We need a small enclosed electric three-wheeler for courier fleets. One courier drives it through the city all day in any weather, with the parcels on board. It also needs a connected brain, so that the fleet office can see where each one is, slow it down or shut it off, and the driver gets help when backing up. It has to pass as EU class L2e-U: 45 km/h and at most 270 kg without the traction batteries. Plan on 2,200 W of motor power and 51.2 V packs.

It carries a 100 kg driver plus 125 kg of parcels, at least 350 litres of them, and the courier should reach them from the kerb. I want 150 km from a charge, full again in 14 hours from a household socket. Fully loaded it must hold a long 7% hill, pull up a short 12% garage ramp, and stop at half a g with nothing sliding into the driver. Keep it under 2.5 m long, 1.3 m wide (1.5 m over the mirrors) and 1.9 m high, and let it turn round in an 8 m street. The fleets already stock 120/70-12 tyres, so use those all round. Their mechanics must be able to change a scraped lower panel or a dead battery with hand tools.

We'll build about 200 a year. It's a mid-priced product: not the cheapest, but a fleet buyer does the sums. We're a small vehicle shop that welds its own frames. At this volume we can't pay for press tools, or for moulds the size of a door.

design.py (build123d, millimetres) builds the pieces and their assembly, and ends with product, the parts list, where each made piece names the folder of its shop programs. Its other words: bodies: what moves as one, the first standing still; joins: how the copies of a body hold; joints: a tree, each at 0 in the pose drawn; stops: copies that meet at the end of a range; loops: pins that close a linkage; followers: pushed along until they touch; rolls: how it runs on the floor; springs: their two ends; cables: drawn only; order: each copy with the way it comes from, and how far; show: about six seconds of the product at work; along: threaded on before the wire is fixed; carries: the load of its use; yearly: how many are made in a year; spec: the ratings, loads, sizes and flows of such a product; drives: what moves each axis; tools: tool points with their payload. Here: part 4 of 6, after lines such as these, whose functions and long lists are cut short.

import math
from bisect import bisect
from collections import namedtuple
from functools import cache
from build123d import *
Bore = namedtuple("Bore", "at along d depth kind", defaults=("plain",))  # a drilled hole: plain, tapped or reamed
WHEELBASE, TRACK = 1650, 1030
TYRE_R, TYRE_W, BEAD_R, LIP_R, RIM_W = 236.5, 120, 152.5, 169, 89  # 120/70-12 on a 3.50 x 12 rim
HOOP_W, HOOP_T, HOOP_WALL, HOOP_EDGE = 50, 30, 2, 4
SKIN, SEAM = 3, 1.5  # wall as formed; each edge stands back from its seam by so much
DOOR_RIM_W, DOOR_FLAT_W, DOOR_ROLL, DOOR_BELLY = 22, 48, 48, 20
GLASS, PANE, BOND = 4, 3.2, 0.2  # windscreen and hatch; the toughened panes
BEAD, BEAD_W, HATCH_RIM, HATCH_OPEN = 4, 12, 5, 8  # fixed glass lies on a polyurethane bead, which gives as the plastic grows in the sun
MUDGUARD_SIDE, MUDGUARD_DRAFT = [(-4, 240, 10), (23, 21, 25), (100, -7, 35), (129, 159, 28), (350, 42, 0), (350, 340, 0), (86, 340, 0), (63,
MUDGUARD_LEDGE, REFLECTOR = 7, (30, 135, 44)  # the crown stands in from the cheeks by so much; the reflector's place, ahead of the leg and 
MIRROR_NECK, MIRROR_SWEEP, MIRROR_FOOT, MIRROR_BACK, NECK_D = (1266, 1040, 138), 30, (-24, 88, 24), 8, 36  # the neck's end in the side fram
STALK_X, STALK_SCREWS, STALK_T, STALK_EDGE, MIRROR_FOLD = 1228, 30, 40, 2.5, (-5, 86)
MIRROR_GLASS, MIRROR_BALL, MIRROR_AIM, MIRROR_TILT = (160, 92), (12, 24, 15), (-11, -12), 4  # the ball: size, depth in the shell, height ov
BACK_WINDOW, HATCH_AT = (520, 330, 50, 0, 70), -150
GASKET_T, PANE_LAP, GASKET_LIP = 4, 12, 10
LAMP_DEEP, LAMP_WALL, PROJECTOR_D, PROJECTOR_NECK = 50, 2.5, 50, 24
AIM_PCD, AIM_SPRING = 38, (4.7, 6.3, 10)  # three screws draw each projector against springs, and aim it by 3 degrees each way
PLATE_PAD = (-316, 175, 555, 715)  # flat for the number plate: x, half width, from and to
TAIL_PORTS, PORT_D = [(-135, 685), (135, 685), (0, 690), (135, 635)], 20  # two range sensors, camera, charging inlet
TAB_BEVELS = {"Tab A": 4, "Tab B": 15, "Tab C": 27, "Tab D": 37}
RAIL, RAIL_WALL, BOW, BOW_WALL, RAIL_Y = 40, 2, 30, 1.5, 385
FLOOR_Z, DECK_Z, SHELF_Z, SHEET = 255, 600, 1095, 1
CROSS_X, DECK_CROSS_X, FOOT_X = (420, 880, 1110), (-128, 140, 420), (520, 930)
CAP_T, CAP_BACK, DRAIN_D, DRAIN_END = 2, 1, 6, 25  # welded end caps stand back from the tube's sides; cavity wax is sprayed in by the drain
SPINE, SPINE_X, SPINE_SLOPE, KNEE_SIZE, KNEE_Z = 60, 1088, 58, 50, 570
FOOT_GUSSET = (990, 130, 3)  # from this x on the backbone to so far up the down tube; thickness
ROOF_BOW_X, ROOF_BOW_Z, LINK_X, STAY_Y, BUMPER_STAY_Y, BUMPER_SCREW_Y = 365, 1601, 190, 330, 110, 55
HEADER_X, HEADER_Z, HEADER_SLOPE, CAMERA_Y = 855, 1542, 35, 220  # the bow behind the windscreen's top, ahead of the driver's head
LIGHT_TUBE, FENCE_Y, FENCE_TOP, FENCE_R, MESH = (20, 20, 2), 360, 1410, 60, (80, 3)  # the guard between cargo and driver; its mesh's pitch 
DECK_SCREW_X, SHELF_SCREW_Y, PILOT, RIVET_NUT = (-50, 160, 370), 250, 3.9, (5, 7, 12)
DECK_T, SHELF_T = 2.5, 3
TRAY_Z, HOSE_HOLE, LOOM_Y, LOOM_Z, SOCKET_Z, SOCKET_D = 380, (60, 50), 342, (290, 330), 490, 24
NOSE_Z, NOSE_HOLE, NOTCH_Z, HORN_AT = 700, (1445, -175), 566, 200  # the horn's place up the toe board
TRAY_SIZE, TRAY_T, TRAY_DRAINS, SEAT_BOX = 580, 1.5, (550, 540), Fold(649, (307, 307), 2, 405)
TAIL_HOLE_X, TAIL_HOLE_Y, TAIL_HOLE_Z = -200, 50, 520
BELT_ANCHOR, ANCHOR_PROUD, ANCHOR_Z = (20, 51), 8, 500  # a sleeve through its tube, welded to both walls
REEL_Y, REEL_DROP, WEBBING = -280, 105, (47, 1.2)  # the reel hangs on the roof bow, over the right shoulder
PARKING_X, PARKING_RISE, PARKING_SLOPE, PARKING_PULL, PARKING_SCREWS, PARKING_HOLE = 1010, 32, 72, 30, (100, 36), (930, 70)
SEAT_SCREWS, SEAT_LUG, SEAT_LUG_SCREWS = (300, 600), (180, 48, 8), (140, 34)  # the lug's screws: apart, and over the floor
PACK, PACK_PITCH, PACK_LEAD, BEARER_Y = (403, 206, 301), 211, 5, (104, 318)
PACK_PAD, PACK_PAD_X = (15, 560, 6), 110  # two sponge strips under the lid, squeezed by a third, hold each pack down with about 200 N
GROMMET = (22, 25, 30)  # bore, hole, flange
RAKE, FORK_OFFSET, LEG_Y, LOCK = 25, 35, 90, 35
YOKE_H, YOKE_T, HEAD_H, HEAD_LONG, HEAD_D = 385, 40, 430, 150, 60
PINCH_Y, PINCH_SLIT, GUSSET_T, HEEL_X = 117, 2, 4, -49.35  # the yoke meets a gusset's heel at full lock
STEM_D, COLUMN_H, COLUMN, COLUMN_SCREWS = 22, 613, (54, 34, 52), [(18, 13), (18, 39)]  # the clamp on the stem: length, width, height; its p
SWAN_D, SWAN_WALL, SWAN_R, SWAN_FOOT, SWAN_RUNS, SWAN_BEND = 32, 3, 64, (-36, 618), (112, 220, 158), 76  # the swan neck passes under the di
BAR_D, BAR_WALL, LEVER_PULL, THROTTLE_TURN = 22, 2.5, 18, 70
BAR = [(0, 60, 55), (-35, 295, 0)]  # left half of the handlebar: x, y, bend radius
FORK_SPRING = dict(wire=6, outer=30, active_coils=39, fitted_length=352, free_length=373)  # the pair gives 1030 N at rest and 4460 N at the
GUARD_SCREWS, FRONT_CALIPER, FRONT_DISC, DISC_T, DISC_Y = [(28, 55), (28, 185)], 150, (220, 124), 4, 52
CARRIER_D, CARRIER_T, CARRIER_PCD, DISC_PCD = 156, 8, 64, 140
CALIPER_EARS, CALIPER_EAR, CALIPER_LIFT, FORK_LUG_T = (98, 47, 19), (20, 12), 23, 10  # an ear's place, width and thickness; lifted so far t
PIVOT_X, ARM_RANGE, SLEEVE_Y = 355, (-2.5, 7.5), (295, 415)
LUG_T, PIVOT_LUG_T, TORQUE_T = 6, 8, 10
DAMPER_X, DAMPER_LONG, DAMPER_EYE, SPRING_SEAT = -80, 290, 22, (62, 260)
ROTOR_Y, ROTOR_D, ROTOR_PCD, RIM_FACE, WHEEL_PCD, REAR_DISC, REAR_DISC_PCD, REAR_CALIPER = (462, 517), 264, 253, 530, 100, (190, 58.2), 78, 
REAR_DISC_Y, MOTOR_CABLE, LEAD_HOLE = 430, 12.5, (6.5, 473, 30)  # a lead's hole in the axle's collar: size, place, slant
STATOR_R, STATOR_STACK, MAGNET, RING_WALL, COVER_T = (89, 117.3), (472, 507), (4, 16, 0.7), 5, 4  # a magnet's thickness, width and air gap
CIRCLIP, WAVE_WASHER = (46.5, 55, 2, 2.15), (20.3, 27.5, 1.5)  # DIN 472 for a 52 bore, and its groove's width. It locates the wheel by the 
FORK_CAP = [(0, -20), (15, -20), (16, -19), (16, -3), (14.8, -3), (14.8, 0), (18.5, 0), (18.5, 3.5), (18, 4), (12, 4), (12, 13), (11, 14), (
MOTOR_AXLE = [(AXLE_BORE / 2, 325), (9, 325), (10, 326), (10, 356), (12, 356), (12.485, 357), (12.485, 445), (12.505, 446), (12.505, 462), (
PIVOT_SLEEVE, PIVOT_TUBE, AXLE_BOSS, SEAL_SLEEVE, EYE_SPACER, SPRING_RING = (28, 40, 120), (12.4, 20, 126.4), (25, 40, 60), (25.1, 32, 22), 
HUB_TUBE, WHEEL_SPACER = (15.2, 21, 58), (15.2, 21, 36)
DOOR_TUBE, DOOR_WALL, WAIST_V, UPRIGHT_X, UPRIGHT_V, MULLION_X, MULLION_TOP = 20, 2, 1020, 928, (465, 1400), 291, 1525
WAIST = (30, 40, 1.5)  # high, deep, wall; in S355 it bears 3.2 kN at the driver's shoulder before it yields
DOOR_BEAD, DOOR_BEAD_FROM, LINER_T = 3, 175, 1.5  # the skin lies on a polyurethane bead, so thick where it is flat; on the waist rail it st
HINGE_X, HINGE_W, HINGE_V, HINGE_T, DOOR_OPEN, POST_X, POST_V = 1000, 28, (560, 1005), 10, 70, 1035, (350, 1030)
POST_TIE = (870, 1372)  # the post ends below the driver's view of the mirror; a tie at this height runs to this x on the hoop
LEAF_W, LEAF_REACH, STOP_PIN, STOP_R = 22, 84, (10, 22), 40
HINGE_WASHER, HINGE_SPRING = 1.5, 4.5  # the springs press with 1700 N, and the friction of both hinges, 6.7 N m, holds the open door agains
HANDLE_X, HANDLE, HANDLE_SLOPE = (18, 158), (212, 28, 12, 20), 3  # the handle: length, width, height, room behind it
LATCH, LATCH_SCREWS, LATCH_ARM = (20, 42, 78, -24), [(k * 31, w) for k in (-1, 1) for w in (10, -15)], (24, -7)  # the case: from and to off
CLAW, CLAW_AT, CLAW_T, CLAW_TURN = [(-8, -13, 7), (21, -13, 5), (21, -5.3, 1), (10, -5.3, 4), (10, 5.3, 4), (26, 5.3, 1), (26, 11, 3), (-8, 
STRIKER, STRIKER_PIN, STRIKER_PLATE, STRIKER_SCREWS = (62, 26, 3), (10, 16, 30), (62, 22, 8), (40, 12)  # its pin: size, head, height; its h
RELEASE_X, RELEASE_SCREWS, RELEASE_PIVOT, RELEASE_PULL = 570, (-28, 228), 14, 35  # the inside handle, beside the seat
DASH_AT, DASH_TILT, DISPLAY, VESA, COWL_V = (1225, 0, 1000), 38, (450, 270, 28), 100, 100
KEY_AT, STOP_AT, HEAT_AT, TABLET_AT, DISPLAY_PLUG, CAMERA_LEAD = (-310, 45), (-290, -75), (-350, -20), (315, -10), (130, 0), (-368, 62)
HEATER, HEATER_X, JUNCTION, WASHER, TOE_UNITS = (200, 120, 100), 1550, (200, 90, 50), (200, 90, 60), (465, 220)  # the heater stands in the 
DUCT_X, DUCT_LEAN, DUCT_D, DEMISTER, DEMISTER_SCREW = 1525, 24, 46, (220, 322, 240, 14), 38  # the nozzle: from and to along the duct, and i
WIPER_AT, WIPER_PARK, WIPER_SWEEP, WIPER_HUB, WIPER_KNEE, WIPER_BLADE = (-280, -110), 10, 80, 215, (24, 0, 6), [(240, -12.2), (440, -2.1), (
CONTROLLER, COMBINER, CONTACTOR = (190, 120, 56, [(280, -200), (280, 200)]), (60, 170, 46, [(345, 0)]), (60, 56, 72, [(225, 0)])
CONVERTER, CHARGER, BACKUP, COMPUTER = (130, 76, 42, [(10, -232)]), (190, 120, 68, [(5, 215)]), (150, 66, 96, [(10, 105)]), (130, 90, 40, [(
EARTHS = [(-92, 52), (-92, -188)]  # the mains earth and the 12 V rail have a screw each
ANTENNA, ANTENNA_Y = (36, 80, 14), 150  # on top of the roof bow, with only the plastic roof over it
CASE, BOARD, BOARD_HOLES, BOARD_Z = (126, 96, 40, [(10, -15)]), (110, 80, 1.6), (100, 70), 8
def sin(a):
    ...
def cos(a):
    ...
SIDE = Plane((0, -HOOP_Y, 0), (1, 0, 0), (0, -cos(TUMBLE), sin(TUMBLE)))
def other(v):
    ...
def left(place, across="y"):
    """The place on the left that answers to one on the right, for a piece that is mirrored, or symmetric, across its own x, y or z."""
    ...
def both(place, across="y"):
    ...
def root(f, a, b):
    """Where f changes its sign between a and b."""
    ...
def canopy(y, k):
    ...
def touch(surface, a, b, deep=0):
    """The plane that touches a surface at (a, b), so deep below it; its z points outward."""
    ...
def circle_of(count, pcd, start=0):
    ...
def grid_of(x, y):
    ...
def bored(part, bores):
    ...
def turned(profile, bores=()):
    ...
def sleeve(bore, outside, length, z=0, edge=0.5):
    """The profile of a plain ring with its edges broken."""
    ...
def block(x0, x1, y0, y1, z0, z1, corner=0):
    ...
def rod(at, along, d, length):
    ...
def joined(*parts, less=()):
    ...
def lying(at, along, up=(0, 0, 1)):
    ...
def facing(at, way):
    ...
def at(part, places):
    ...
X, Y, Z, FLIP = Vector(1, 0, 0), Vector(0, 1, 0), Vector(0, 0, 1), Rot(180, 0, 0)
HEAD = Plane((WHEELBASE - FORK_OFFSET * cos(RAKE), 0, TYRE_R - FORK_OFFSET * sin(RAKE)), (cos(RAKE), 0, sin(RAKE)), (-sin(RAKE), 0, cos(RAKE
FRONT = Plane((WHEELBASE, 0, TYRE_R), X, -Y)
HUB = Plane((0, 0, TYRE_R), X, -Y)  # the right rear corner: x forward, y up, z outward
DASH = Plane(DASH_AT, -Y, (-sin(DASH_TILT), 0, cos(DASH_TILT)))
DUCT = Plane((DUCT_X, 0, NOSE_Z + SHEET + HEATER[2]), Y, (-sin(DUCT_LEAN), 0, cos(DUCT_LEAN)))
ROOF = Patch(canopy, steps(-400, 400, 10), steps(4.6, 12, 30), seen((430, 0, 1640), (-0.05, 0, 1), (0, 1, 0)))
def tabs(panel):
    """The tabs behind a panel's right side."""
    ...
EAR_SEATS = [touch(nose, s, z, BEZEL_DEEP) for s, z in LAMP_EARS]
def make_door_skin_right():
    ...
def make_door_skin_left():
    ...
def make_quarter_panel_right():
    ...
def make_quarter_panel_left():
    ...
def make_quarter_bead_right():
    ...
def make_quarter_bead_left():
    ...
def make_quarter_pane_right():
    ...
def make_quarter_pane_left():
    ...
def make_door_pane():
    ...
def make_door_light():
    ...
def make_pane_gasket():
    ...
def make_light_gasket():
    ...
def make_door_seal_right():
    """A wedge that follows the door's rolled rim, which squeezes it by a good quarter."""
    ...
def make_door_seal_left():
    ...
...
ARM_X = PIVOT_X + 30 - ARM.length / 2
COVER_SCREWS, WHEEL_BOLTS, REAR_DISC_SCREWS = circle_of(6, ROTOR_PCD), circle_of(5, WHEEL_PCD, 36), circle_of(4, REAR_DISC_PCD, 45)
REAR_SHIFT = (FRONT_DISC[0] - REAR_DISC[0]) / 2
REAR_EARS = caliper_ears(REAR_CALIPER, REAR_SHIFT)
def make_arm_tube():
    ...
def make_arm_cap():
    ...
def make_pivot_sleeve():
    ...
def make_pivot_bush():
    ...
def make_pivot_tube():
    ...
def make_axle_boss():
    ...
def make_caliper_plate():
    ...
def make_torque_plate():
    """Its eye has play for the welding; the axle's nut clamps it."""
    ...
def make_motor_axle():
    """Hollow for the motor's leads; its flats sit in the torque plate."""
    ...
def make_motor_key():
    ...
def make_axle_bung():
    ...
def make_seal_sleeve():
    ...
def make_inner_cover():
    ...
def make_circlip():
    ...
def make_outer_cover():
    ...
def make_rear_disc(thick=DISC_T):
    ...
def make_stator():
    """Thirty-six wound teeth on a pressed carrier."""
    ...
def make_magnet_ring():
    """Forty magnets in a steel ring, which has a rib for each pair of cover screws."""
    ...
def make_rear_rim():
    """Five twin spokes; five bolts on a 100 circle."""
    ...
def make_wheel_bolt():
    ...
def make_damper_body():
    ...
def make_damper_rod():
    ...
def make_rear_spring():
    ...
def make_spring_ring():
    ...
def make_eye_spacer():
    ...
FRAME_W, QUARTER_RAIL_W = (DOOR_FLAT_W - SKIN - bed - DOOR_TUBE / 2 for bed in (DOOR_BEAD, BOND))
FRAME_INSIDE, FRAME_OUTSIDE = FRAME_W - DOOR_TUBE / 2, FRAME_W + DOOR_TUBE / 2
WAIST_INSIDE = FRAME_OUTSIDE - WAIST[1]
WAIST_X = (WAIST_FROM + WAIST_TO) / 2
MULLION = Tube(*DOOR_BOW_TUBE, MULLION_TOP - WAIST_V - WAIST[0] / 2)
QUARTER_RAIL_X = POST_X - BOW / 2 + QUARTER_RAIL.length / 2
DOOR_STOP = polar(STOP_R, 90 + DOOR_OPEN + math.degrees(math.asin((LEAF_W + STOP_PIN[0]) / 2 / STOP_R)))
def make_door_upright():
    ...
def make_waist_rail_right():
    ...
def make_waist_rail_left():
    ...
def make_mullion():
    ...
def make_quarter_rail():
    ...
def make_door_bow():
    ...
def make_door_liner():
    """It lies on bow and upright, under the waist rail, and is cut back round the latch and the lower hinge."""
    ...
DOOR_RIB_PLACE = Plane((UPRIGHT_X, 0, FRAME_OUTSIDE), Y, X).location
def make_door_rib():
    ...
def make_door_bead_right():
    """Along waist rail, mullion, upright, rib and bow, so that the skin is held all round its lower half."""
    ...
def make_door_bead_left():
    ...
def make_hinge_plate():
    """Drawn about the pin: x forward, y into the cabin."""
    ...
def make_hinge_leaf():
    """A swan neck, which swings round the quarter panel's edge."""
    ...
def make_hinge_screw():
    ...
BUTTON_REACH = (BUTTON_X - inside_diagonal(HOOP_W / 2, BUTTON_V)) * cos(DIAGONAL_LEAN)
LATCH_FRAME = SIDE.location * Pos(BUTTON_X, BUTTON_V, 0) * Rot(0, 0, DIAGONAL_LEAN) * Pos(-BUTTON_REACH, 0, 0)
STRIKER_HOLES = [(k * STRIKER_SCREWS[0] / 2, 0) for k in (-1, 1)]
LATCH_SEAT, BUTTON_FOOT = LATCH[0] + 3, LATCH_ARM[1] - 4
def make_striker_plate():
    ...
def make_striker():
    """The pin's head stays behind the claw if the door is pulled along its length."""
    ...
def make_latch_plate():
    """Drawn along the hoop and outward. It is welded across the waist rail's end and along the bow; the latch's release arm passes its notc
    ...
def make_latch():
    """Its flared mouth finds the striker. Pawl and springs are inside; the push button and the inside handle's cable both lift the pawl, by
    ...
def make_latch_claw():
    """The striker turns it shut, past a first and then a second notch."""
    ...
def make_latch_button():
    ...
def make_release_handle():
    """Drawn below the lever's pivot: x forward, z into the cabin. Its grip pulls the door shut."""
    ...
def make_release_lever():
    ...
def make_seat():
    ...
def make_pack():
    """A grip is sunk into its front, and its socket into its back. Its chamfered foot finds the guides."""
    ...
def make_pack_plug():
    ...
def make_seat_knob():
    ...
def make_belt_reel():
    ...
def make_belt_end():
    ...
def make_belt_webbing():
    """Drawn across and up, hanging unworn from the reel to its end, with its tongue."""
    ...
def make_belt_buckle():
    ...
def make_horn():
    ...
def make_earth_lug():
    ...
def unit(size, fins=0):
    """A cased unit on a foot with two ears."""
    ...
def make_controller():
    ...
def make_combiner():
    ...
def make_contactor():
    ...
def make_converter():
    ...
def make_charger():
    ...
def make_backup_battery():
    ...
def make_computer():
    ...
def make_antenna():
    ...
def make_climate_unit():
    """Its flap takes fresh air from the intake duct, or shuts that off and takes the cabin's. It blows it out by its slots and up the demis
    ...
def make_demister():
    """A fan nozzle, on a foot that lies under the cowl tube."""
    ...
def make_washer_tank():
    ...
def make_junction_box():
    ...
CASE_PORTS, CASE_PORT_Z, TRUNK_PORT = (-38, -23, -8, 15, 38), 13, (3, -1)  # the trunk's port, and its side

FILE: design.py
def make_board_case():
    """The board stands on eight bosses, and the lid's screws go down into the outer four through its pillars."""
    length, width, height, _ = CASE
    shell = joined(unit(CASE), less=[block(2.5 - length / 2, length / 2 - 2.5, 2.5 - width / 2, width / 2 - 2.5, 2.5, height, 2)])
    halves = [(x, k, 15 if (n, k) == TRUNK_PORT else 6.25) for n, x in enumerate(CASE_PORTS) for k in (-1, 1)]
    ports = [block(x - half, x + half, k * width / 4, k * width, CASE_PORT_Z - 4.5, CASE_PORT_Z + 9) for x, k, half in halves]  # for Micro-Fit 3.0 plugs
    posts = [rod((x, y, 1), Z, 8, BOARD_Z - 1) for x, y in [*grid_of(*BOARD_HOLES), *grid_of(20, 40)]]
    return bored(joined(shell, *posts, less=ports), [Bore((x, y, 0), Z, 2.3, BOARD_Z) for x, y in grid_of(*BOARD_HOLES)])


def make_board_lid():
    length, width, height, _ = CASE
    foot = BOARD_Z + BOARD[2]
    lid = joined(block(-length / 2, length / 2, -width / 2, width / 2, height + 0.1, height + 2.5, 4), *[joined(rod((x, y, foot), Z, 6.4, 4), rod((x, y, foot + 2), Z, 9.5, height - foot)) for x, y in grid_of(*BOARD_HOLES)])
    return bored(lid, [b for x, y in grid_of(*BOARD_HOLES) for b in (Bore((x, y, foot), Z, 3.2, 5), Bore((x, y, foot + 4), Z, 6.5, height))])


def make_body_board():
    """Holes for its screws, and for the pegs of the Micro-Fit 3.0 sockets; the trunk's socket has two."""
    y, trunk = BOARD[1] / 2 - 4.6, CASE_PORTS[TRUNK_PORT[0]]
    pegs = [(x, k * y) for x in CASE_PORTS for k in (-1, 1) if (x, k) != (trunk, -1)] + [(trunk + k * 9.85, -y) for k in (-1, 1)]
    holes = [Bore((*p, 0), Z, d, BOARD[2]) for d, points in ((3.2, grid_of(*BOARD_HOLES)), (3, pegs)) for p in points]
    return bored(block(-BOARD[0] / 2, BOARD[0] / 2, -BOARD[1] / 2, BOARD[1] / 2, 0, BOARD[2]), holes)


def make_display():
    """19 inches; four M4 holes to VESA 100."""
    width, height, deep = DISPLAY
    return bored(joined(block(-width / 2, width / 2, -height / 2, height / 2, -deep, 0, 8), less=[block(-210, 210, -118, 118, -1.5, 0)]), [Bore((u, v, -deep), Z, 4, 10) for u, v in grid_of(VESA, VESA)])


def make_tablet():
    return joined(block(-45, 45, -60, 60, 0, 10, 8), block(-58, 58, -94, 94, 10, 20, 9), less=[block(-49, 49, -80, 80, 19, 20)])


def panel_part(neck, head, high, deep, wall=SKIN):
    """A round part that goes through a panel from the front."""
    return turned([(0, -wall - deep), (neck / 2 - 1, -wall - deep), (neck / 2, 1 - wall - deep), (neck / 2, 0), (head / 2, 0), (head / 2, high - 1), (head / 2 - 1, high), (0, high)])


def make_key_switch():
    return joined(panel_part(PORT_D, 28, 5, 20), block(-11, 11, -1.5, 1.5, 4, 30))


def make_stop_button():
    return joined(panel_part(PORT_D, 30, 10, 24), turned([(0, 9), (8, 9), (8, 16), (20, 18), (20, 25), (12, 30), (0, 31)]))


def make_heater_switch():
    return joined(panel_part(PORT_D, 26, 4, 20), block(-6, 6, -8, 8, 3, 8, 2))


def make_range_sensor():
    return panel_part(PORT_D, 24, 3, 18)


def make_rear_camera():
    return panel_part(PORT_D, 26, 9, 20)


def make_charging_inlet():
    return panel_part(PORT_D, 44, 14, 26)


def make_front_camera():
    """Drawn about the header bow's middle; its foot is a wedge, so that it looks level."""
    with BuildPart() as p:
        add([block(-19, 7, -30, 30, -48, 0, 5), rod((6, 0, -36), X, 18, 10)])
        split(bisect_by=Plane((0, 0, 0), z_dir=(-sin(HEADER_SLOPE), 0, -cos(HEADER_SLOPE))).offset(BOW / 2))
    return p.part


WIPER_FOOT = COWL_V - BOW / 2


def make_wiper_motor():
    """z runs up its spindle from the plate."""
    top = WIPER_HUB - WIPER_FOOT
    case = joined(turned([(0, 0), (40, 0), (40, 42), (14, 52), (8, 52), (8, top - 4), (0, top - 4)]), rod((0, -22, 32), -X, 54, 130))
    return bored(case, [Bore((0, 0, top), -Z, 10.1, 60), *[Bore((x, y, 0), Z, 6, 12) for x, y in WIPER_SCREWS]])


def make_wiper_spindle():
    top = WIPER_HUB - WIPER_FOOT
    return turned([(0, top - 60), (5, top - 60), (5, top), (4, top), (4, top + 10), (0, top + 10)])


def make_wiper_arm():
    """x runs out along the arm, z up the spindle."""
    (r0, d0), (r1, d1), (r2, d2) = WIPER_BLADE
    with BuildPart() as p:
        with BuildSketch(Plane.XZ):
            with BuildLine():
                for lift in (0, 9):
                    ThreePointArc((r0, lift - d0), (r1, lift - d1), (r2, lift - d2))
                Line((r0, -d0), (r0, 9 - d0))
                Line((r2, -d2), (r2, 9 - d2))
            make_face()
            Polygon((WIPER_KNEE[0] - 6, 2), (r0, 14 - d0), (r1 - 10, 15 - d1), (r1 - 10, 6 - d1), (r1 + 10, 2 - d1), (r1 + 10, 16 - d1), (r0, 20 - d0), (WIPER_KNEE[0] - 6, 11), align=None)
        extrude(amount=4, both=True)
    return p.part


def make_wiper_hub():
    cheeks = joined(block(8, WIPER_KNEE[0] + 8, -7, 7, 0.5, 12), less=[block(14, 40, -4.1, 4.1, 0, 13)])
    return joined(turned([(3.99, 0.5), (4.5, 0), (13, 0), (13, 12), (9, 16), (0, 16), (0, 11), (3.99, 11)]), cheeks)


# ---------------------------------------------------------------- Standard parts

def hexagon(flats, z0, z1):
    with BuildPart() as p:
        with BuildSketch(Plane.XY.offset(z0)):
            RegularPolygon(flats / 2, 6, major_radius=False)
        extrude(amount=z1 - z0)
    return p.part


def shank(d, length):
    return [(0, -length), (d / 2 - 0.6, -length), (d / 2, 0.6 - length), (d / 2, 0)]


def cap_screw(d, length):
    head, key = {4: (7, 3), 5: (8.5, 4), 6: (10, 5), 8: (13, 6)}[d]
    return joined(turned([*shank(d, length), (head / 2, 0), (head / 2, 0.9 * d), (head / 2 - 0.1 * d, d), (0, d)]), less=[hexagon(key, 0.45 * d, d)])


def button_screw(d, length):
    head, high, key = {5: (9.5, 2.75, 3), 6: (10.5, 3.3, 4), 8: (14, 4.4, 5)}[d]
    return joined(turned([*shank(d, length), (head / 2, 0), (head / 2, 0.15 * high), (0.4 * head, 0.62 * high), (0.22 * head, high), (0, high)]), less=[hexagon(key, 0.4 * high, high)])


def tapping_screw(d, length):
    return turned([(0, -length), (0.1 * d, -length), (d / 2, 0.8 * d - length), (d / 2, 0), (0.95 * d, 0), (0.95 * d, 0.48 * d), (0.63 * d, 0.83 * d), (0, 0.83 * d)])


FLATS = {8: 13, 10: 16, 12: 18, 14: 21, 20: 30, 24: 36}


def bolt(d, length):
    return joined(turned([*shank(d, length), (0, 0)]), hexagon(FLATS[d], 0, {8: 5.3, 10: 6.4, 12: 7.5}[d]))


def nut(d, high, collar=0):
    return joined(hexagon(FLATS[d], 0, high), rod((0, 0, 0), Z, 0.9 * FLATS[d], high + collar), less=[rod((0, 0, 0), Z, d, high + collar)])


def lock_nut(d):
    return nut(d, *{8: (6.8, 2.4), 10: (8.4, 3), 12: (10.8, 3.6), 14: (12.8, 4.2), 20: (18, 6)}[d])


def ring(bore, outside, wide):
    return turned(sleeve(bore, outside, wide, edge=0.3))


def dowel(d, length):
    return turned([(0, 0), (d / 2 - 0.6, 0), (d / 2, 0.6), (d / 2, length - 0.6), (d / 2 - 0.6, length), (0, length)])


def grommet(wall):
    bore, hole, flange = (d / 2 for d in GROMMET)
    return turned([(bore, -wall - 2), (hole - 0.5, -wall - 2), (hole + 0.6, -wall), (hole, -wall), (hole, 0), (flange, 0), (flange - 1, 2), (bore, 2)])


def clinch_nut(d):
    shank_d, body, high = {4: (5.4, 7.9, 2), 6: (8.7, 11, 4)}[d]
    return turned([(d / 2, -0.9), (shank_d / 2, -0.9), (shank_d / 2, 0), (body / 2, 0), (body / 2, high), (d / 2, high)])


def o_ring(bore, cord):
    with BuildPart() as p:
        Torus((bore + cord) / 2, cord / 2)
    return p.part


def cone(bore, outside, wide):
    """A taper roller bearing's inner ring with its rollers; its back is z = 0."""
    return turned([(bore / 2, 0.5), (bore / 2 + 0.5, 0), (outside / 2 - 3, 0), (outside / 2 - 3, 2), (outside / 2 - 6.5, wide), (bore / 2, wide)])


def cup(outside, wide):
    return turned([(outside / 2 - 2.95, 2), (outside / 2, 2), (outside / 2, wide - 0.5), (outside / 2 - 0.5, wide), (outside / 2 - 6.45, wide)])


def dust_seal(bore):
    return turned([(bore / 2 + 0.05, 0), (29, 0), (29, 2.5), (bore / 2 + 7, 2.5), (bore / 2 + 7, 3), (bore / 2 + 0.05, 3)])


# ---------------------------------------------------------------- Places. Of a pair, the right one comes first.

def sides(places, across="y"):
    return [*places, *[left(p, across) for p in places]]


def head(x, y, h):
    return HEAD.location * Pos(x, y, h)


def front(z, x=0, y=0):
    return FRONT.location * Pos(x, y, z)


def hub(z, x=0, y=0):
    return HUB.location * Pos(x, y, z)


def side(x, v, w):
    return SIDE.location * Pos(x, v, w)


def hinge(v):
    return SIDE.location * Plane((HINGE_X, v, HINGE_W), X, Y).location


def pair_of(x, y, z):
    return [Pos(x, -y, z), Pos(x, y, z)]


def on_striker(x, y=0, w=0):
    """A place in the latch's frame, facing along the striker's pin."""
    return LATCH_FRAME * Plane.YZ.offset(x).location * Pos(y, w, 0)


PANELS = ("fairing", "sill", "wing", "bonnet", "pillar", "back", "roof", "screen")
LEGS = [head(FORK_OFFSET, -LEG_Y, 0), head(FORK_OFFSET, LEG_Y, 0)]
YOKE_TOP = YOKE_H + YOKE_T
BAR_SEAT = head(SWAN_PATH[-1][0], 0, SWAN_PATH[-1][1]) * Rot(0, 90 - SWAN_BEND, 0)
HANDLEBAR = BAR_SEAT * Pos(0, 0, LUG_T + BAR_D / 2)
BAR_WAY = (other(Vector(BAR[1][:2])) - other(Vector(BAR[0][:2]))).normalized()
GRIPS = both(HANDLEBAR * Plane(other(Vector(BAR[1][:2])) - BAR_WAY * 120, Z.cross(BAR_WAY), BAR_WAY).location)
MIRROR_PLACE = SIDE.location * Plane(MIRROR_NECK, (-sin(MIRROR_SWEEP), 0, cos(MIRROR_SWEEP)), (cos(MIRROR_SWEEP), 0, sin(MIRROR_SWEEP))).location * Pos(-Vector(MIRROR_FOOT))
WIPER = DASH.location * Plane((WIPER_AT[0], WIPER_FOOT, WIPER_AT[1]), -X, Y).location
WIPER_PARKED = WIPER * Pos(0, 0, WIPER_HUB - WIPER_FOOT) * Rot(0, 0, 180 - WIPER_PARK)
DAMPERS = pair_of(DAMPER_X, RAIL_Y, TYRE_R)
TRAY_TOP, SEAT_Z, BULKHEAD_X = TRAY_Z + TRAY.thick, FLOOR_TOP + SEAT_BOX.legs[0], CROSS_X[0] + RAIL / 2
STALK, HANDLE_PLACE = side(STALK_X, WAIST_V, DOOR_FLAT_W + 0.05) * Rot(90, 0, 0), side(sum(HANDLE_X) / 2, WAIST_V, DOOR_FLAT_W + 0.05)
GASKET_W = DOOR_FLAT_W - SKIN - BOND - GASKET_T / 2
MIRROR_SOCKET = MIRROR_PLACE * Pos(0, 0, MIRROR_BALL[1])
MIRROR_FACES = both(MIRROR_SOCKET * Rot(*MIRROR_AIM, 0))
PORTS = [facing((PLATE_PAD[0] - 0.05, y, z), -X) for y, z in TAIL_PORTS]
SWITCHES = [DASH.location * Pos(u, v, -DISPLAY[2]) for u, v in (KEY_AT, STOP_AT, HEAT_AT)]
PROJECTOR_PLACES = [p * Pos(0, 0, AIM_SPRING[2]) for p in PODS]
AIM_PLACES = sides([p * Pos(x, y, 0) for p in PODS for x, y in AIM_SCREWS])
PROJECTOR_SEATS = [p * Pos(0, 0, -LAMP_WALL) * FLIP for p in AIM_PLACES]
CASE_PLACE = Pos(*CASE[3][0], TRAY_TOP)
GUARD_PLACES = sides([head(FORK_OFFSET + x, -guard_half(h - 9) - 0.12, h) * Rot(90, 0, 0) for x, h in GUARD_SCREWS])
TOE_BOARD = lying((TOE_X, 0, FLOOR_Z), SPINE_WAY, SPINE_UP)
TOE_TOP, HEATER_PLACE = TOE_BOARD * Pos(TOE_UNITS[0], 0, SHEET / 2) * Rot(0, 0, 90), lying((HEATER_X, 0, NOSE_Z + SHEET), Y)
FRONT_EARS = [*[TOE_TOP * Pos(y, 0, 0) for y in TOE_EARS], *[HEATER_PLACE * Pos(y, 0, 0) for y in HEATER_EARS]]
HORN, TEE = TOE_BOARD * Pos(HORN_AT, 0, -SHEET / 2) * FLIP, Pos(CROSS_X[0], 0, FLOOR_Z - RAIL) * FLIP
PARKING = Pos(PARKING_X, 0, FLOOR_TOP + PARKING_RISE) * Rot(0, 90 - PARKING_SLOPE, 0)
REAR_CALIPERS = both(hub(REAR_DISC_Y) * Rot(0, 0, REAR_CALIPER) * Pos(-REAR_SHIFT, 0, 0) * FLIP)
FRONT_CALIPER_PLACE = front(DISC_Y) * Rot(0, 0, FRONT_CALIPER + RAKE)
OUTBOARD_BEARING_Y = MOTOR_AXLE[-1][1] - 14
ANCHORS = [lying((x + RAIL / 2 + ANCHOR_PROUD, y, z), Z, X) for x, y, z in ((CROSS_X[0], -RAIL_Y, ANCHOR_Z), (CROSS_X[0], RAIL_Y, ANCHOR_Z), (ROOF_BOW_X, REEL_Y, ROOF_BOW_Z))]
RAIL_CAPS = sides([lying((CROSS_X[2] + (RAIL + CAP_T) / 2, -RAIL_Y, FRAME_Z), Y, X), lying((CROSS_X[0], -(PIVOT_CROSS.length + CAP_T) / 2, FRAME_Z), X, Y), lying((DECK_CROSS_X[0] - (RAIL + CAP_T) / 2, -RAIL_Y, DECK_RAIL_Z), Y, X)])
POST_W = -(HOOP_T + BOW) / 2
POST_CAPS = sides([SIDE.location * lying((POST_X, POST_V[1] + CAP_T / 2, POST_W), X, Y), lying((BUMPER_BAR_X, -(BUMPER_BAR.length + CAP_T) / 2, DECK_RAIL_Z), X, Y)])
WAIST_PLACE = side(WAIST_X, WAIST_V, WAIST_INSIDE + WAIST[1] / 2)
LATCHES, RELEASES = both(LATCH_FRAME), both(side(RELEASE_X, WAIST_V, WAIST_INSIDE) * FLIP)
CLAWS = [p * Pos(*CLAW_AT, 0) * Plane.YZ.location for p in LATCHES]
STRIKER_SEATS = sides([on_striker(STRIKER_PLATE[2] + STRIKER[2], *p) for p in STRIKER_HOLES])
LAMP_SEATS = sides([p.location for p in EAR_SEATS])
ANTENNA_PLACE = Pos(ROOF_BOW_X, ANTENNA_Y, ROOF_BOW_Z + RAIL / 2)
MIRROR_WAY, MIRROR_PIVOTS = Plane(MIRROR_PLACE), both(MIRROR_PLACE * Pos(MIRROR_FOOT) * Pos(0, STALK_T, 0) * Rot(-90, 0, 0))
TRAY_GROMMETS = sides([facing((x, -TRAY.base / 2, z), -Y) for x, z in TRAY_PORTS])
SHEET_GROMMETS = [*[facing((TRAY_X - TRAY.length / 2 - SHEET, y, TAIL_HOLE_Z), -X) for y in TAIL_HOLES], *[facing((BULKHEAD_X + SHEET, y, z), X) for y, z in LOOM_HOLES], TOE_BOARD * Pos(*HOSE_HOLE, SHEET / 2),
                  *[Pos(TAIL_HOLE_X, y, TAIL_FLOOR_Z + SHEET) for y in TAIL_HOLES], *pair_of(*PARKING_HOLE, FLOOR_TOP), Pos(*NOSE_HOLE, NOSE_Z + SHEET)]
TABS = [t for panel in PANELS for t in tabs(panel)]
TAB_PLACES = {kind: [t.place for t in TABS if t.kind == kind] for kind in TAB_BEVELS}
PANEL_SCREWS, PAD_PLACES = ([t.seat for panel in panels for t in tabs(panel)] for panels in (PANELS[:3], PANELS[3:]))


def in_tray(size):
    return [Pos(x, y, TRAY_TOP) for x, y in size[3]]


def on_hatch(x, y):
    middle = ROOF.frame.from_local_coords((0, HATCH_AT, 0)).X
    return touch(canopy, y, root(lambda k: canopy(y, k)[0] - middle - x, 5, 10), -HATCH_RIM - BOND - GLASS - 0.05).location


if __name__ == "__main__":
    assembly = Compound(children=[
        *at(make_side_hoop(), both(SIDE, "z")),  # Side hoop
        lying((CROSS_X[0], 0, FRAME_Z), Y) * make_pivot_cross(),  # Pivot cross-1
        *at(make_side_rail(), pair_of((CROSS_X[0] + CROSS_X[2] + RAIL) / 2, RAIL_Y, FRAME_Z)),  # Side rail
        *at(make_cross_member(), [lying((CROSS_X[2], 0, FRAME_Z), Y), *[lying((x, 0, DECK_RAIL_Z), Y) for x in DECK_CROSS_X], lying((CROSS_X[1], 0, FRAME_Z), Y)]),  # Cross member
        Pos((CROSS_X[1] + CROSS_X[2]) / 2, 0, FRAME_Z) * make_backbone(),  # Backbone-1
        *at(make_pack_bearer(), sides([Pos(sum(CROSS_X[:2]) / 2, -y, FLOOR_Z - BOW / 2) for y in BEARER_Y])),  # Pack bearer
        lying(SPINE_FOOT + SPINE_WAY * DOWN_TUBE.length / 2, SPINE_WAY, SPINE_UP) * make_down_tube(),  # Down tube-1
        *at(make_foot_gusset(), both(lying((0, -(SPINE + FOOT_GUSSET[2]) / 2, 0), X, -Y), "z")),  # Foot gusset
        *at(make_rail_cap(), RAIL_CAPS),  # Rail cap
        *at(make_post_cap(), POST_CAPS),  # Post cap
        head(0, 0, HEAD_H) * make_head_tube(),  # Head tube-1
        *at(make_head_gusset(), both(head(0, -(SPINE + GUSSET_T) / 2, 0) * Rot(90, 0, 0), "z")),  # Head gusset
        *at(make_riser(), both(lying((CROSS_X[0], -RAIL_Y, FLOOR_Z + RISER.length / 2), Z, X))),  # Riser
        *at(make_deck_rail(), pair_of(DECK_X, RAIL_Y, DECK_RAIL_Z)),  # Deck rail
        *at(make_deck_link(), both(lying((LINK_X, -ARM_OUT - DECK_LINK.length / 2, DECK_RAIL_Z), -Y))),  # Deck link
        *at(make_stay(), both(lying((DECK_CROSS_X[0], -STAY_Y, DECK_Z + STAY.length / 2), Z, X))),  # Stay
        lying((DECK_CROSS_X[2], 0, 0), Y, X) * make_cargo_guard(),  # Cargo guard-1
        lying((DECK_CROSS_X[2] + (LIGHT_TUBE[1] + MESH[1]) / 2, 0, 0), Y, X) * make_guard_mesh(),  # Guard mesh-1
        lying((DECK_CROSS_X[2], 0, SHELF_Z - SHELF_BEARER.h / 2), Y) * make_shelf_bearer(),  # Shelf bearer-1
        spans(DECK_CROSS_X[0], SHELF_BOW_Z) * make_back_bow(),  # Back bow-1
        spans(ROOF_BOW_X, ROOF_BOW_Z) * make_roof_bow(),  # Roof bow-1
        spans(HEADER_X, HEADER_Z, -HEADER_SLOPE) * make_header_bow(),  # Header bow-1
        spans(KNEE.X, KNEE_Z, SPINE_SLOPE) * make_knee_tube(),  # Knee tube-1
        spans(COWL.X, COWL.Z, DASH_TILT) * make_cowl_tube(),  # Cowl tube-1
        *at(make_bumper_stay(), pair_of(BUMPER_BAR_X + (BOW + BUMPER_STAY.length) / 2, BUMPER_STAY_Y, DECK_RAIL_Z)),  # Bumper stay
        lying((BUMPER_BAR_X, 0, DECK_RAIL_Z), Y, -X) * make_bumper_bar(),  # Bumper bar-1
        *at(make_hoop_foot(), sides([lying((x, 0, 0), -Y, -X) for x in FOOT_X], "z")),  # Hoop foot
        *at(make_pivot_lug(), sides([hub(z, PIVOT_X) for z in (SLEEVE_Y[0] - 3.2 - PIVOT_LUG_T / 2, SLEEVE_Y[1] + 3.2 + PIVOT_LUG_T / 2)], "z")),  # Pivot lug
        *at(make_damper_lug(), sides([hub(z, DAMPER_X, DAMPER_LONG) for z in (ARM_IN - LUG_T / 2, ARM_OUT + LUG_T / 2)], "z")),  # Damper lug
        *at(make_hinge_post(), both(SIDE.location * lying((POST_X, sum(POST_V) / 2, POST_W), Y, X))),  # Hinge post
        *at(make_hinge_tie(), both(side(POST_TIE[1] - HINGE_TIE.length / 2, POST_TIE[0], POST_W))),  # Hinge tie
        *at(make_hinge_plate(), sides([hinge(v) for v in HINGE_V], "z")),  # Hinge plate
        *at(make_quarter_rail(), both(side(QUARTER_RAIL_X, WAIST_V, QUARTER_RAIL_W))),  # Quarter rail
        *at(make_striker_plate(), both(on_striker(STRIKER_PLATE[2] / 2))),  # Striker plate
        *at(make_tab_a(), sides(TAB_PLACES["Tab A"])),  # Tab A
        *at(make_tab_b(), sides(TAB_PLACES["Tab B"])),  # Tab B
        *at(make_tab_c(), sides(TAB_PLACES["Tab C"])),  # Tab C
        *at(make_tab_d(), sides(TAB_PLACES["Tab D"])),  # Tab D
        Pos(0, 0, FLOOR_Z + SHEET / 2) * make_floor(),  # Floor-1
        TOE_BOARD * make_toe_board(),  # Toe board-1
        *at(make_fairing_stay(), both(STAY_FRAME)),  # Fairing stay
        Pos(0, 0, NOSE_Z + SHEET / 2) * make_nose_plate(),  # Nose plate-1
        Pos(0, 0, TAIL_FLOOR_Z + SHEET / 2) * make_tail_floor(),  # Tail floor-1
        *at(make_wheelhouse_wall(), both(lying((0, -ARM_OUT - SHEET / 2, 0), X, -Y), "z")),  # Wheelhouse wall
        *at(make_wheelhouse_front(), both(lying((on_diagonal(FLOOR_TOP), 0, FLOOR_TOP), DIAGONAL, Y.cross(DIAGONAL)), "z")),  # Wheelhouse front
        lying((BULKHEAD_X + SHEET / 2, 0, 0), Y, X) * make_bulkhead(),  # Bulkhead-1
        *at(make_belt_anchor(), [p * Pos(0, 0, -BELT_ANCHOR[1]) for p in ANCHORS]),  # Belt anchor
        lying((TRAY_X, 0, TRAY_Z), -Y) * make_tray(),  # Tray-1
        lying((TRAY_X - (TRAY.length + SHEET) / 2, 0, TRAY_Z), Y, X) * make_tray_end(),  # Tray end-1
        *at(make_seat_lug(), both(lying((SEAT_X, -SEAT_LUG_Y, FLOOR_TOP), X, -Y), "z")),  # Seat lug
        *at(make_pack_guide(), both(lying((SEAT_X, -PACK_PITCH / 2, FLOOR_TOP), X, -Y), "z")),  # Pack guide
        *at(make_pack_stop(), [lying((PACK_STOP_X, y, FLOOR_Z), X, -Y) for y in PACK_Y]),  # Pack stop
        DASH.location * Pos(0, 0, DASH_UNDER - 2) * make_display_plate(),  # Display plate-1
        WIPER * Pos(0, 0, -1.5) * make_wiper_plate(),  # Wiper plate-1

        head(0, 0, YOKE_H) * make_yoke(),  # Yoke-1
        head(0, 0, YOKE_H) * make_stem(),  # Stem-1
        head(0, 0, YOKE_H) * make_stem_key(),  # Stem key-1
        *at(cap_screw(8, 45), [head(PINCH_X, k * PINCH_Y, YOKE_H + h) * Rot(0, 90, 0) for k in (-1, 1) for h in PINCH_H]),  # Pinch screw
        head(0, 0, YOKE_TOP) * dust_seal(30),  # Lower dust seal-1
        head(0, 0, HEAD_H - 2) * cone(30, 55, 17),  # Lower head cone-1
        head(0, 0, HEAD_H - 2) * cup(55, 17),  # Lower head cup-1
        head(0, 0, HEAD_H + HEAD_LONG + 2) * FLIP * cone(25, 47, 15),  # Upper head cone-1
        head(0, 0, HEAD_H + HEAD_LONG + 2) * FLIP * cup(47, 15),  # Upper head cup-1
        head(0, 0, HEAD_H + HEAD_LONG + 5) * FLIP * dust_seal(25),  # Upper dust seal-1
        *at(nut(24, 12), [head(0, 0, HEAD_H + HEAD_LONG + h) for h in (5, 17)]),  # Head nut
        head(0, 0, COLUMN_H) * make_column(),  # Column-1
        *at(cap_screw(8, 35), [head(x, -COLUMN[1] / 2, COLUMN_H + h) * Rot(90, 0, 0) for x, h in COLUMN_SCREWS]),  # Column screw
        HEAD.location * Rot(90, 0, 0) * make_swan_neck(),  # Swan neck-1
        BAR_SEAT * Pos(0, 0, LUG_T / 2) * make_bar_plate(),  # Bar plate-1

        HANDLEBAR * make_handlebar(),  # Handlebar-1
        *at(make_master_cylinder(), GRIPS),  # Master cylinder
        *at(make_brake_lever(), GRIPS),  # Brake lever
        GRIPS[0] * make_switch_pod(),  # Throttle housing-1
        GRIPS[0] * make_twist_grip(),  # Twist grip-1
        GRIPS[1] * make_switch_pod(),  # Switch pod-1
        GRIPS[1] * make_grip(),  # Grip-1
        *at(cap_screw(4, 16), [p * facing(screw, Y) for p in GRIPS for screw in (LEVER_SCREW, POD_SCREW)]),  # Clamp screw
        *at(make_stanchion(), LEGS),  # Stanchion
        LEGS[0] * make_slider_right(),  # Slider right-1
        LEGS[1] * make_slider_left(),  # Slider left-1
        *at(make_fork_spring(), [p * Pos(0, 0, YOKE_TOP + FORK_CAP[0][1] - FORK_SPRING["fitted_length"]) for p in LEGS]),  # Fork spring
        *at(make_fork_cap(), [p * Pos(0, 0, YOKE_TOP) for p in LEGS]),  # Fork cap
        *at(o_ring(29.5, 1.5), [p * Pos(0, 0, YOKE_TOP - 1.5) for p in LEGS]),  # Cap ring
        front(0) * make_front_axle(),  # Front axle-1
        *at(lock_nut(14), sides([front(LEG_Y + 14)])),  # Front axle nut
        *at(make_wheel_spacer(), sides([front(40)])),  # Wheel spacer
        front(-HUB_TUBE[2] / 2) * make_hub_tube(),  # Hub tube-1
        *at(ring(15, 21.4, 11), sides([front(HUB_TUBE[2] / 2)])),  # Front bearing inner
        *at(ring(21.5, 35, 11), sides([front(HUB_TUBE[2] / 2)])),  # Front bearing outer
        front(0) * make_front_rim(),  # Front rim-1
        front(0) * make_front_tyre(),  # Front tyre-1
        front(DISC_Y - (DISC_T + CARRIER_T) / 2) * make_disc_carrier(),  # Disc carrier-1
        front(DISC_Y) * make_front_disc(),  # Front disc-1
        *at(button_screw(8, 20), [front(DISC_Y - DISC_T / 2, *p) for p in circle_of(4, CARRIER_PCD, 45)]),  # Carrier screw
        *at(button_screw(6, 12), [front(DISC_Y + DISC_T / 2, *p) for p in circle_of(6, DISC_PCD)]),  # Front disc screw
        FRONT_CALIPER_PLACE * make_caliper(),  # Caliper-1
        REAR_CALIPERS[0] * make_rear_caliper_right(),  # Rear caliper right-1
        REAR_CALIPERS[1] * make_rear_caliper_left(),  # Rear caliper left-1
        *at(cap_screw(8, 20), [front(DISC_Y + CALIPER_EARS[2] + FORK_LUG_T, *p) for p in caliper_ears(FRONT_CALIPER + RAKE)]),  # Front caliper screw
        *at(cap_screw(8, 16), sides([hub(ARM_OUT, *p) * FLIP for p in REAR_EARS])),  # Caliper screw
        HEAD.location * make_mudguard(),  # Mudguard-1
        *at(ring(6.4, 18, 1.6), GUARD_PLACES),  # Mudguard washer
        *at(button_screw(6, 16), [p * Pos(0, 0, 1.6) for p in GUARD_PLACES]),  # Mudguard screw
        *at(make_reflector(), both(head(FORK_OFFSET + REFLECTOR[0], -guard_half(REFLECTOR[1]) - BOND, REFLECTOR[1]) * Rot(90 - MUDGUARD_DRAFT, 0, 0))),  # Reflector

        *at(make_arm_tube(), pair_of(ARM_X, RAIL_Y, TYRE_R)),  # Arm tube
        *at(make_arm_cap(), sides([lying((ARM_X + k * (ARM.length + CAP_T) / 2, -RAIL_Y, TYRE_R), Y, X) for k in (-1, 1)])),  # Arm cap
        *at(make_pivot_sleeve(), both(hub(SLEEVE_Y[0], PIVOT_X))),  # Pivot sleeve
        *at(make_axle_boss(), both(hub(ARM_IN))),  # Axle boss
        *at(make_caliper_plate(), both(hub(ARM_OUT + LUG_T / 2), "z")),  # Caliper plate
        *at(make_torque_plate(), both(hub(ARM_IN - TORQUE_T / 2), "z")),  # Torque plate
        *at(make_pivot_bush(), sides([hub(SLEEVE_Y[0] - 3, PIVOT_X), hub(SLEEVE_Y[1] + 3, PIVOT_X) * FLIP])),  # Pivot bush
        *at(make_pivot_tube(), both(hub(SLEEVE_Y[0] - 3.2, PIVOT_X))),  # Pivot tube
        *at(bolt(12, 160), both(hub(SLEEVE_Y[1] + 3.2 + PIVOT_LUG_T, PIVOT_X))),  # Pivot bolt
        *at(lock_nut(12), both(hub(SLEEVE_Y[0] - 3.2 - PIVOT_LUG_T, PIVOT_X) * FLIP)),  # Pivot nut
        *at(make_damper_body(), DAMPERS),  # Damper body
        *at(make_damper_rod(), DAMPERS),  # Damper rod
        *at(make_rear_spring(), [p * Pos(0, 0, SPRING_SEAT[0]) for p in DAMPERS]),  # Rear spring
        *at(make_spring_ring(), [p * Pos(0, 0, SPRING_SEAT[0] - SPRING_RING[2]) for p in DAMPERS]),  # Spring ring
        *at(make_eye_spacer(), sides([hub(z, DAMPER_X, y) for y in (0, DAMPER_LONG) for z in (ARM_IN, ARM_OUT - EYE_SPACER[2])])),  # Eye spacer
        *at(bolt(10, 70), sides([hub(ARM_OUT + LUG_T, DAMPER_X, y) for y in (0, DAMPER_LONG)])),  # Damper bolt
        *at(lock_nut(10), sides([hub(ARM_IN - t, DAMPER_X, y) * FLIP for t, y in ((TORQUE_T, 0), (LUG_T, DAMPER_LONG))])),  # Damper nut
        *at(make_motor_axle(), both(HUB)),  # Motor axle
        *at(make_motor_key(), both(HUB)),  # Motor key
        *at(make_axle_bung(), both(hub(MOTOR_AXLE[0][1]))),  # Axle bung
        *at(make_stator(), both(HUB)),  # Stator
        *at(make_magnet_ring(), both(HUB)),  # Magnet ring
        *at(make_inner_cover(), both(HUB)),  # Inner cover
        *at(make_outer_cover(), both(HUB)),  # Outer cover
        *at(ring(25, 33.6, 15), both(hub(ROTOR_Y[0] - 15))),  # Inboard bearing inner
        *at(ring(33.7, 52, 15), both(hub(ROTOR_Y[0] - 15))),  # Inboard bearing outer
        *at(ring(20, 28.6, 14), both(hub(OUTBOARD_BEARING_Y))),  # Outboard bearing inner
        *at(ring(28.7, 47, 14), both(hub(OUTBOARD_BEARING_Y))),  # Outboard bearing outer
        *at(make_circlip(), both(hub(ROTOR_Y[0]))),  # Circlip
        *at(ring(*WAVE_WASHER), both(hub(OUTBOARD_BEARING_Y - WAVE_WASHER[2]))),  # Wave washer
        *at(ring(32, 47.04, 7), both(hub(REAR_DISC_Y))),  # Lip seal
        *at(make_seal_sleeve(), both(hub(ARM_IN + AXLE_BOSS[2]))),  # Seal sleeve
        *at(cap_screw(5, 16), sides([p for x, y in COVER_SCREWS for p in [hub(ROTOR_Y[0] - COVER_T, x, y) * FLIP]] + [hub(ROTOR_Y[1] + COVER_T, x, y) for x, y in COVER_SCREWS])),  # Cover screw
        *at(make_rear_disc(), both(hub(REAR_DISC_Y))),  # Rear disc
        *at(button_screw(8, 20), sides([hub(REAR_DISC_Y - DISC_T / 2, *p) * FLIP for p in REAR_DISC_SCREWS])),  # Rear disc screw
        *at(ring(21, 37, 3), both(hub(ARM_IN - TORQUE_T - 3))),  # Axle washer
        *at(lock_nut(20), both(hub(ARM_IN - TORQUE_T - 3) * FLIP)),  # Axle nut
        *at(make_rear_rim(), both(hub(TRACK / 2))),  # Rear rim
        *at(make_rear_tyre(), both(hub(TRACK / 2))),  # Rear tyre
        *at(make_wheel_bolt(), sides([hub(RIM_FACE + 12, *p) for p in WHEEL_BOLTS])),  # Wheel bolt
        TEE * make_brake_tee(),  # Brake tee-1
        TEE * Pos(0, 0, 14) * tapping_screw(4.8, 25),  # Tee screw-1
        Pos(PARKING_X, 0, FLOOR_TOP) * make_parking_ratchet(),  # Parking ratchet-1
        PARKING * make_parking_lever(),  # Parking lever-1
        *at(tapping_screw(4.8, 16), [Pos(x, y, FLOOR_TOP + 3) for x, y in PARKING_HOLES]),  # Parking screw

        *at(grommet(TRAY.thick), TRAY_GROMMETS),  # Tray grommet
        *at(grommet(SHEET), SHEET_GROMMETS),  # Sheet grommet
        *at(clinch_nut(4), [Pos(x, y, TRAY_Z) * FLIP for x, y in UNIT_SCREWS + EARTHS]),  # Tray nut
        *at(make_earth_lug(), [Pos(x, y, TRAY_TOP) for x, y in EARTHS]),  # Earth lug
        *at(cap_screw(4, 6), [Pos(x, y, TRAY_TOP + 0.8) for x, y in EARTHS]),  # Earth screw
        *at(make_controller(), in_tray(CONTROLLER)),  # Controller
        *at(make_combiner(), in_tray(COMBINER)),  # Fuse box
        *at(make_contactor(), in_tray(CONTACTOR)),  # Contactor
        *at(make_converter(), in_tray(CONVERTER)),  # Converter
        *at(make_charger(), in_tray(CHARGER)),  # Charger
        *at(make_backup_battery(), in_tray(BACKUP)),  # Backup battery
        *at(make_computer(), in_tray(COMPUTER)),  # Computer
        ANTENNA_PLACE * make_antenna(),  # Antenna-1
        CASE_PLACE * make_board_case(),  # Board case-1
        CASE_PLACE * Pos(0, 0, BOARD_Z) * make_body_board(),  # Body board-1
        CASE_PLACE * make_board_lid(),  # Board lid-1
        *at(tapping_screw(2.9, 13), [CASE_PLACE * Pos(x, y, BOARD_Z + BOARD[2] + 4) for x, y in grid_of(*BOARD_HOLES)]),  # Board screw
        *at(cap_screw(4, 8), [Pos(x, y, TRAY_TOP + 3) for x, y in UNIT_SCREWS]),  # Unit screw
        *at(make_pack_plug(), [facing((BULKHEAD_X + SHEET, y, SOCKET_Z), X) for y in PACK_Y]),  # Pack plug
        *at(nut(SOCKET_D, 12), [facing((BULKHEAD_X, y, SOCKET_Z), -X) for y in PACK_Y]),  # Plug nut
        *at(make_pack(), [Pos(SEAT_X, y, FLOOR_TOP) for y in PACK_Y]),  # Battery pack
        lying((SEAT_FRONT_X - SEAT_BOX.thick / 2, 0, FLOOR_TOP), Y, X) * make_seat_box_front(),  # Seat box front-1
        lying((SEAT_FRONT_X + SEAT_RAIL.w / 2, 0, FLOOR_TOP + SEAT_RAIL.h / 2), Y) * make_seat_rail(),  # Seat rail-1
        lying((SEAT_X, 0, SEAT_Z), Y, -Z) * make_seat_box(),  # Seat box-1
        *at(make_pack_pad(), [Pos(SEAT_X + k * PACK_PAD_X, 0, SEAT_Z - SEAT_BOX.thick) for k in (-1, 1)]),  # Pack pad
        *at(make_seat_knob(), sides([facing((SEAT_X + k * SEAT_LUG_SCREWS[0] / 2, -SEAT_BOX.base / 2, FLOOR_TOP + SEAT_LUG_SCREWS[1]), -Y) for k in (-1, 1)])),  # Seat knob
        *at(clinch_nut(6), [Pos(SEAT_X + x, y, SEAT_Z - SEAT_BOX.thick) * FLIP for x, y in grid_of(*SEAT_SCREWS)]),  # Seat nut
        Pos(SEAT_X, 0, SEAT_Z) * make_seat(),  # Seat-1
        *at(cap_screw(6, 12), [Pos(SEAT_X + x, y, SEAT_Z + 3) for x, y in grid_of(*SEAT_SCREWS)]),  # Seat screw
        ANCHORS[2] * make_belt_reel(),  # Belt reel-1
        lying((BULKHEAD_X + ANCHOR_PROUD + 2, 0, 0), Y, X) * make_belt_webbing(),  # Belt webbing-1
        ANCHORS[0] * make_belt_end(),  # Belt end-1
        ANCHORS[1] * make_belt_buckle(),  # Belt buckle-1
        *at(bolt(10, 20), [p * Pos(0, 0, 4) for p in ANCHORS]),  # Belt bolt
        Pos(DECK_X, 0, DECK_Z + DECK_T / 2) * make_cargo_deck(),  # Cargo deck-1
        *at(tapping_screw(4.8, 16), sides([Pos(x, -RAIL_Y, DECK_Z + DECK_T) for x in DECK_SCREW_X])),  # Deck screw
        Pos(DECK_X, 0, SHELF_Z + SHELF_T / 2) * make_shelf(),  # Shelf-1
        *at(tapping_screw(4.8, 16), sides([Pos(x, -SHELF_SCREW_Y, SHELF_Z + SHELF_T) for x in DECK_CROSS_X[::2]])),  # Shelf screw
        HEATER_PLACE * make_climate_unit(),  # Climate unit-1
        DUCT.location * make_demister(),  # Demister-1
        *at(tapping_screw(4.8, 16), [DASH.location * Pos(k * DEMISTER_SCREW, COWL_V, DASH_UNDER - BOW - 3) * FLIP for k in (-1, 1)]),  # Demister screw
        TOE_TOP * Pos(-TOE_UNITS[1], 0, 0) * make_junction_box(),  # Junction box-1
        TOE_TOP * Pos(TOE_UNITS[1], 0, 0) * make_washer_tank(),  # Washer tank-1
        HORN * make_horn(),  # Horn-1
        *at(ring(*RIVET_NUT), [HORN * Pos(0, 0, -SHEET) * FLIP, *[WIPER * Pos(*p, 0) for p in WIPER_PLATE_SCREWS]]),  # Rivet nut
        *at(clinch_nut(4), [p * Pos(0, 0, -SHEET) * FLIP for p in FRONT_EARS]),  # Front unit nut
        *at(cap_screw(4, 8), [p * Pos(0, 0, 3) for p in FRONT_EARS]),  # Front unit screw
        HORN * Pos(0, 0, 3) * cap_screw(5, 12),  # Horn screw-1
        DASH.location * make_dashboard(),  # Dashboard-1
        DASH.location * make_display(),  # Display-1
        *at(cap_screw(4, 14), [DASH.location * Pos(u, v, DASH_UNDER - 4) * FLIP for u, v in grid_of(VESA, VESA)]),  # Display screw
        DASH.location * Pos(*TABLET_AT, 0.05 - DISPLAY[2]) * make_tablet(),  # Tablet-1
        SWITCHES[0] * make_key_switch(),  # Key switch-1
        SWITCHES[1] * make_stop_button(),  # Stop button-1
        SWITCHES[2] * make_heater_switch(),  # Heater switch-1
        *at(make_range_sensor(), PORTS[:2]),  # Range sensor
        PORTS[2] * make_rear_camera(),  # Rear camera-1
        PORTS[3] * make_charging_inlet(),  # Charging inlet-1
        *at(nut(20, 10), [p * Pos(0, 0, -SKIN - 0.1) * FLIP for p in SWITCHES + PORTS]),  # Panel nut
        Pos(HEADER_X, CAMERA_Y, HEADER_Z) * make_front_camera(),  # Front camera-1
        *at(make_projector(), sides(PROJECTOR_PLACES)),  # Projector
        *at(make_projector_boot(), sides(PODS)),  # Projector boot
        *at(turned(sleeve(*AIM_SPRING, edge=0.2)), AIM_PLACES),  # Aiming spring
        *at(ring(4.3, 9, 0.8), PROJECTOR_SEATS),  # Projector washer
        *at(cap_screw(4, 20), [p * Pos(0, 0, 0.8) for p in PROJECTOR_SEATS]),  # Projector screw
        WIPER * make_wiper_motor(),  # Wiper motor-1
        WIPER * make_wiper_spindle(),  # Wiper spindle-1
        WIPER_PARKED * make_wiper_hub(),  # Wiper hub-1
        WIPER_PARKED * make_wiper_arm(),  # Wiper arm-1
        *at(cap_screw(6, 12), [WIPER * Pos(x, y, -3) * FLIP for x, y in WIPER_SCREWS]),  # Wiper screw
        *at(cap_screw(5, 12), [WIPER * Pos(*p, -3) * FLIP for p in WIPER_PLATE_SCREWS]),  # Wiper plate screw

        SIDE.location * make_door_skin_right(),  # Door skin right-1
        left(SIDE) * make_door_skin_left(),  # Door skin left-1
        *at(make_door_upright(), both(SIDE.location * lying((UPRIGHT_X, sum(UPRIGHT_V) / 2, FRAME_W), Y))),  # Door upright
        WAIST_PLACE * make_waist_rail_right(),  # Waist rail right-1
        left(WAIST_PLACE) * make_waist_rail_left(),  # Waist rail left-1
        *at(make_mullion(), both(SIDE.location * lying((MULLION_X, MULLION_TOP - MULLION.length / 2, FRAME_W), Y))),  # Mullion
        *at(make_door_bow(), both(side(0, 0, FRAME_W), "z")),  # Door bow
        *at(make_latch_plate(), both(on_striker(LATCH[1] + LUG_T / 2), "x")),  # Latch plate
        *at(make_door_rib(), both(SIDE.location * DOOR_RIB_PLACE, "z")),  # Door rib
        SIDE.location * make_door_bead_right(),  # Door bead right-1
        left(SIDE) * make_door_bead_left(),  # Door bead left-1
        *at(make_hinge_leaf(), sides([hinge(v + HINGE_T + HINGE_WASHER) for v in HINGE_V], "z")),  # Hinge leaf
        *at(ring(10.2, 20, HINGE_WASHER), sides([hinge(v + HINGE_T / 2) for v in HINGE_V])),  # Hinge washer
        *at(ring(10.2, 20, HINGE_SPRING), sides([hinge(v + 1.5 * HINGE_T + HINGE_WASHER) for v in HINGE_V])),  # Hinge spring
        *at(make_hinge_screw(), sides([hinge(v + HINGE_T / 2) for v in HINGE_V])),  # Hinge screw
        *at(dowel(*STOP_PIN), sides([hinge(v - HINGE_T / 2) * Pos(*DOOR_STOP, 0) for v in HINGE_V])),  # Door stop
        *at(make_pane_gasket(), both(side(0, 0, GASKET_W), "z")),  # Pane gasket
        *at(make_light_gasket(), both(side(0, 0, GASKET_W), "z")),  # Light gasket
        *at(make_door_pane(), both(side(0, 0, GASKET_W - (GASKET_T + PANE) / 2), "z")),  # Door pane
        *at(make_door_light(), both(side(0, 0, GASKET_W - (GASKET_T + PANE) / 2), "z")),  # Door light
        *at(make_door_liner(), both(side(0, 0, FRAME_INSIDE - 0.1 - LINER_T / 2), "z")),  # Door liner
        HANDLE_PLACE * make_door_handle_right(),  # Door handle right-1
        left(HANDLE_PLACE) * make_door_handle_left(),  # Door handle left-1
        *at(make_latch(), LATCHES),  # Latch
        *at(make_latch_claw(), CLAWS),  # Latch claw
        *at(make_latch_button(), [p * Pos(BUTTON_REACH, 0, 0) for p in LATCHES]),  # Latch button
        *at(button_screw(6, 25), sides([on_striker(LATCH_SEAT, *p) * FLIP for p in LATCH_SCREWS])),  # Latch screw
        *at(make_striker(), both(on_striker(STRIKER_PLATE[2]))),  # Striker
        *at(ring(8.4, 16, 1.6), STRIKER_SEATS),  # Striker washer
        *at(button_screw(8, 12), [p * Pos(0, 0, 1.6) for p in STRIKER_SEATS]),  # Striker screw
        *at(make_release_handle(), RELEASES),  # Release handle
        *at(make_release_lever(), [p * Pos(0, 0, RELEASE_PIVOT) for p in RELEASES]),  # Release lever
        *at(tapping_screw(4.8, 16), [p * Pos(x, 0, 3) for p in RELEASES for x in RELEASE_SCREWS]),  # Release screw
        *at(ring(4.5, 12, DOOR_BEAD), sides([side(x, WAIST_V, FRAME_W + DOOR_TUBE / 2) for x in HANDLE_X])),  # Handle spacer
        *at(tapping_screw(4.2, 25), sides([side(x, WAIST_V, FRAME_OUTSIDE - WAIST[2]) * FLIP for x in HANDLE_X])),  # Handle screw
        side(0, 0, HOOP_T / 2) * make_door_seal_right(),  # Door seal right-1
        left(side(0, 0, HOOP_T / 2)) * make_door_seal_left(),  # Door seal left-1
        SIDE.location * make_seam_seal_right(),  # Seam seal right-1
        left(SIDE) * make_seam_seal_left(),  # Seam seal left-1
        SIDE.location * make_quarter_panel_right(),  # Quarter panel right-1
        left(SIDE) * make_quarter_panel_left(),  # Quarter panel left-1
        SIDE.location * make_quarter_bead_right(),  # Quarter bead right-1
        left(SIDE) * make_quarter_bead_left(),  # Quarter bead left-1
        SIDE.location * make_quarter_pane_right(),  # Quarter pane right-1
        left(SIDE) * make_quarter_pane_left(),  # Quarter pane left-1
        *at(make_mirror_stalk(), both(STALK, "z")),  # Mirror stalk
        MIRROR_PLACE * make_mirror_shell_right(),  # Mirror shell right-1
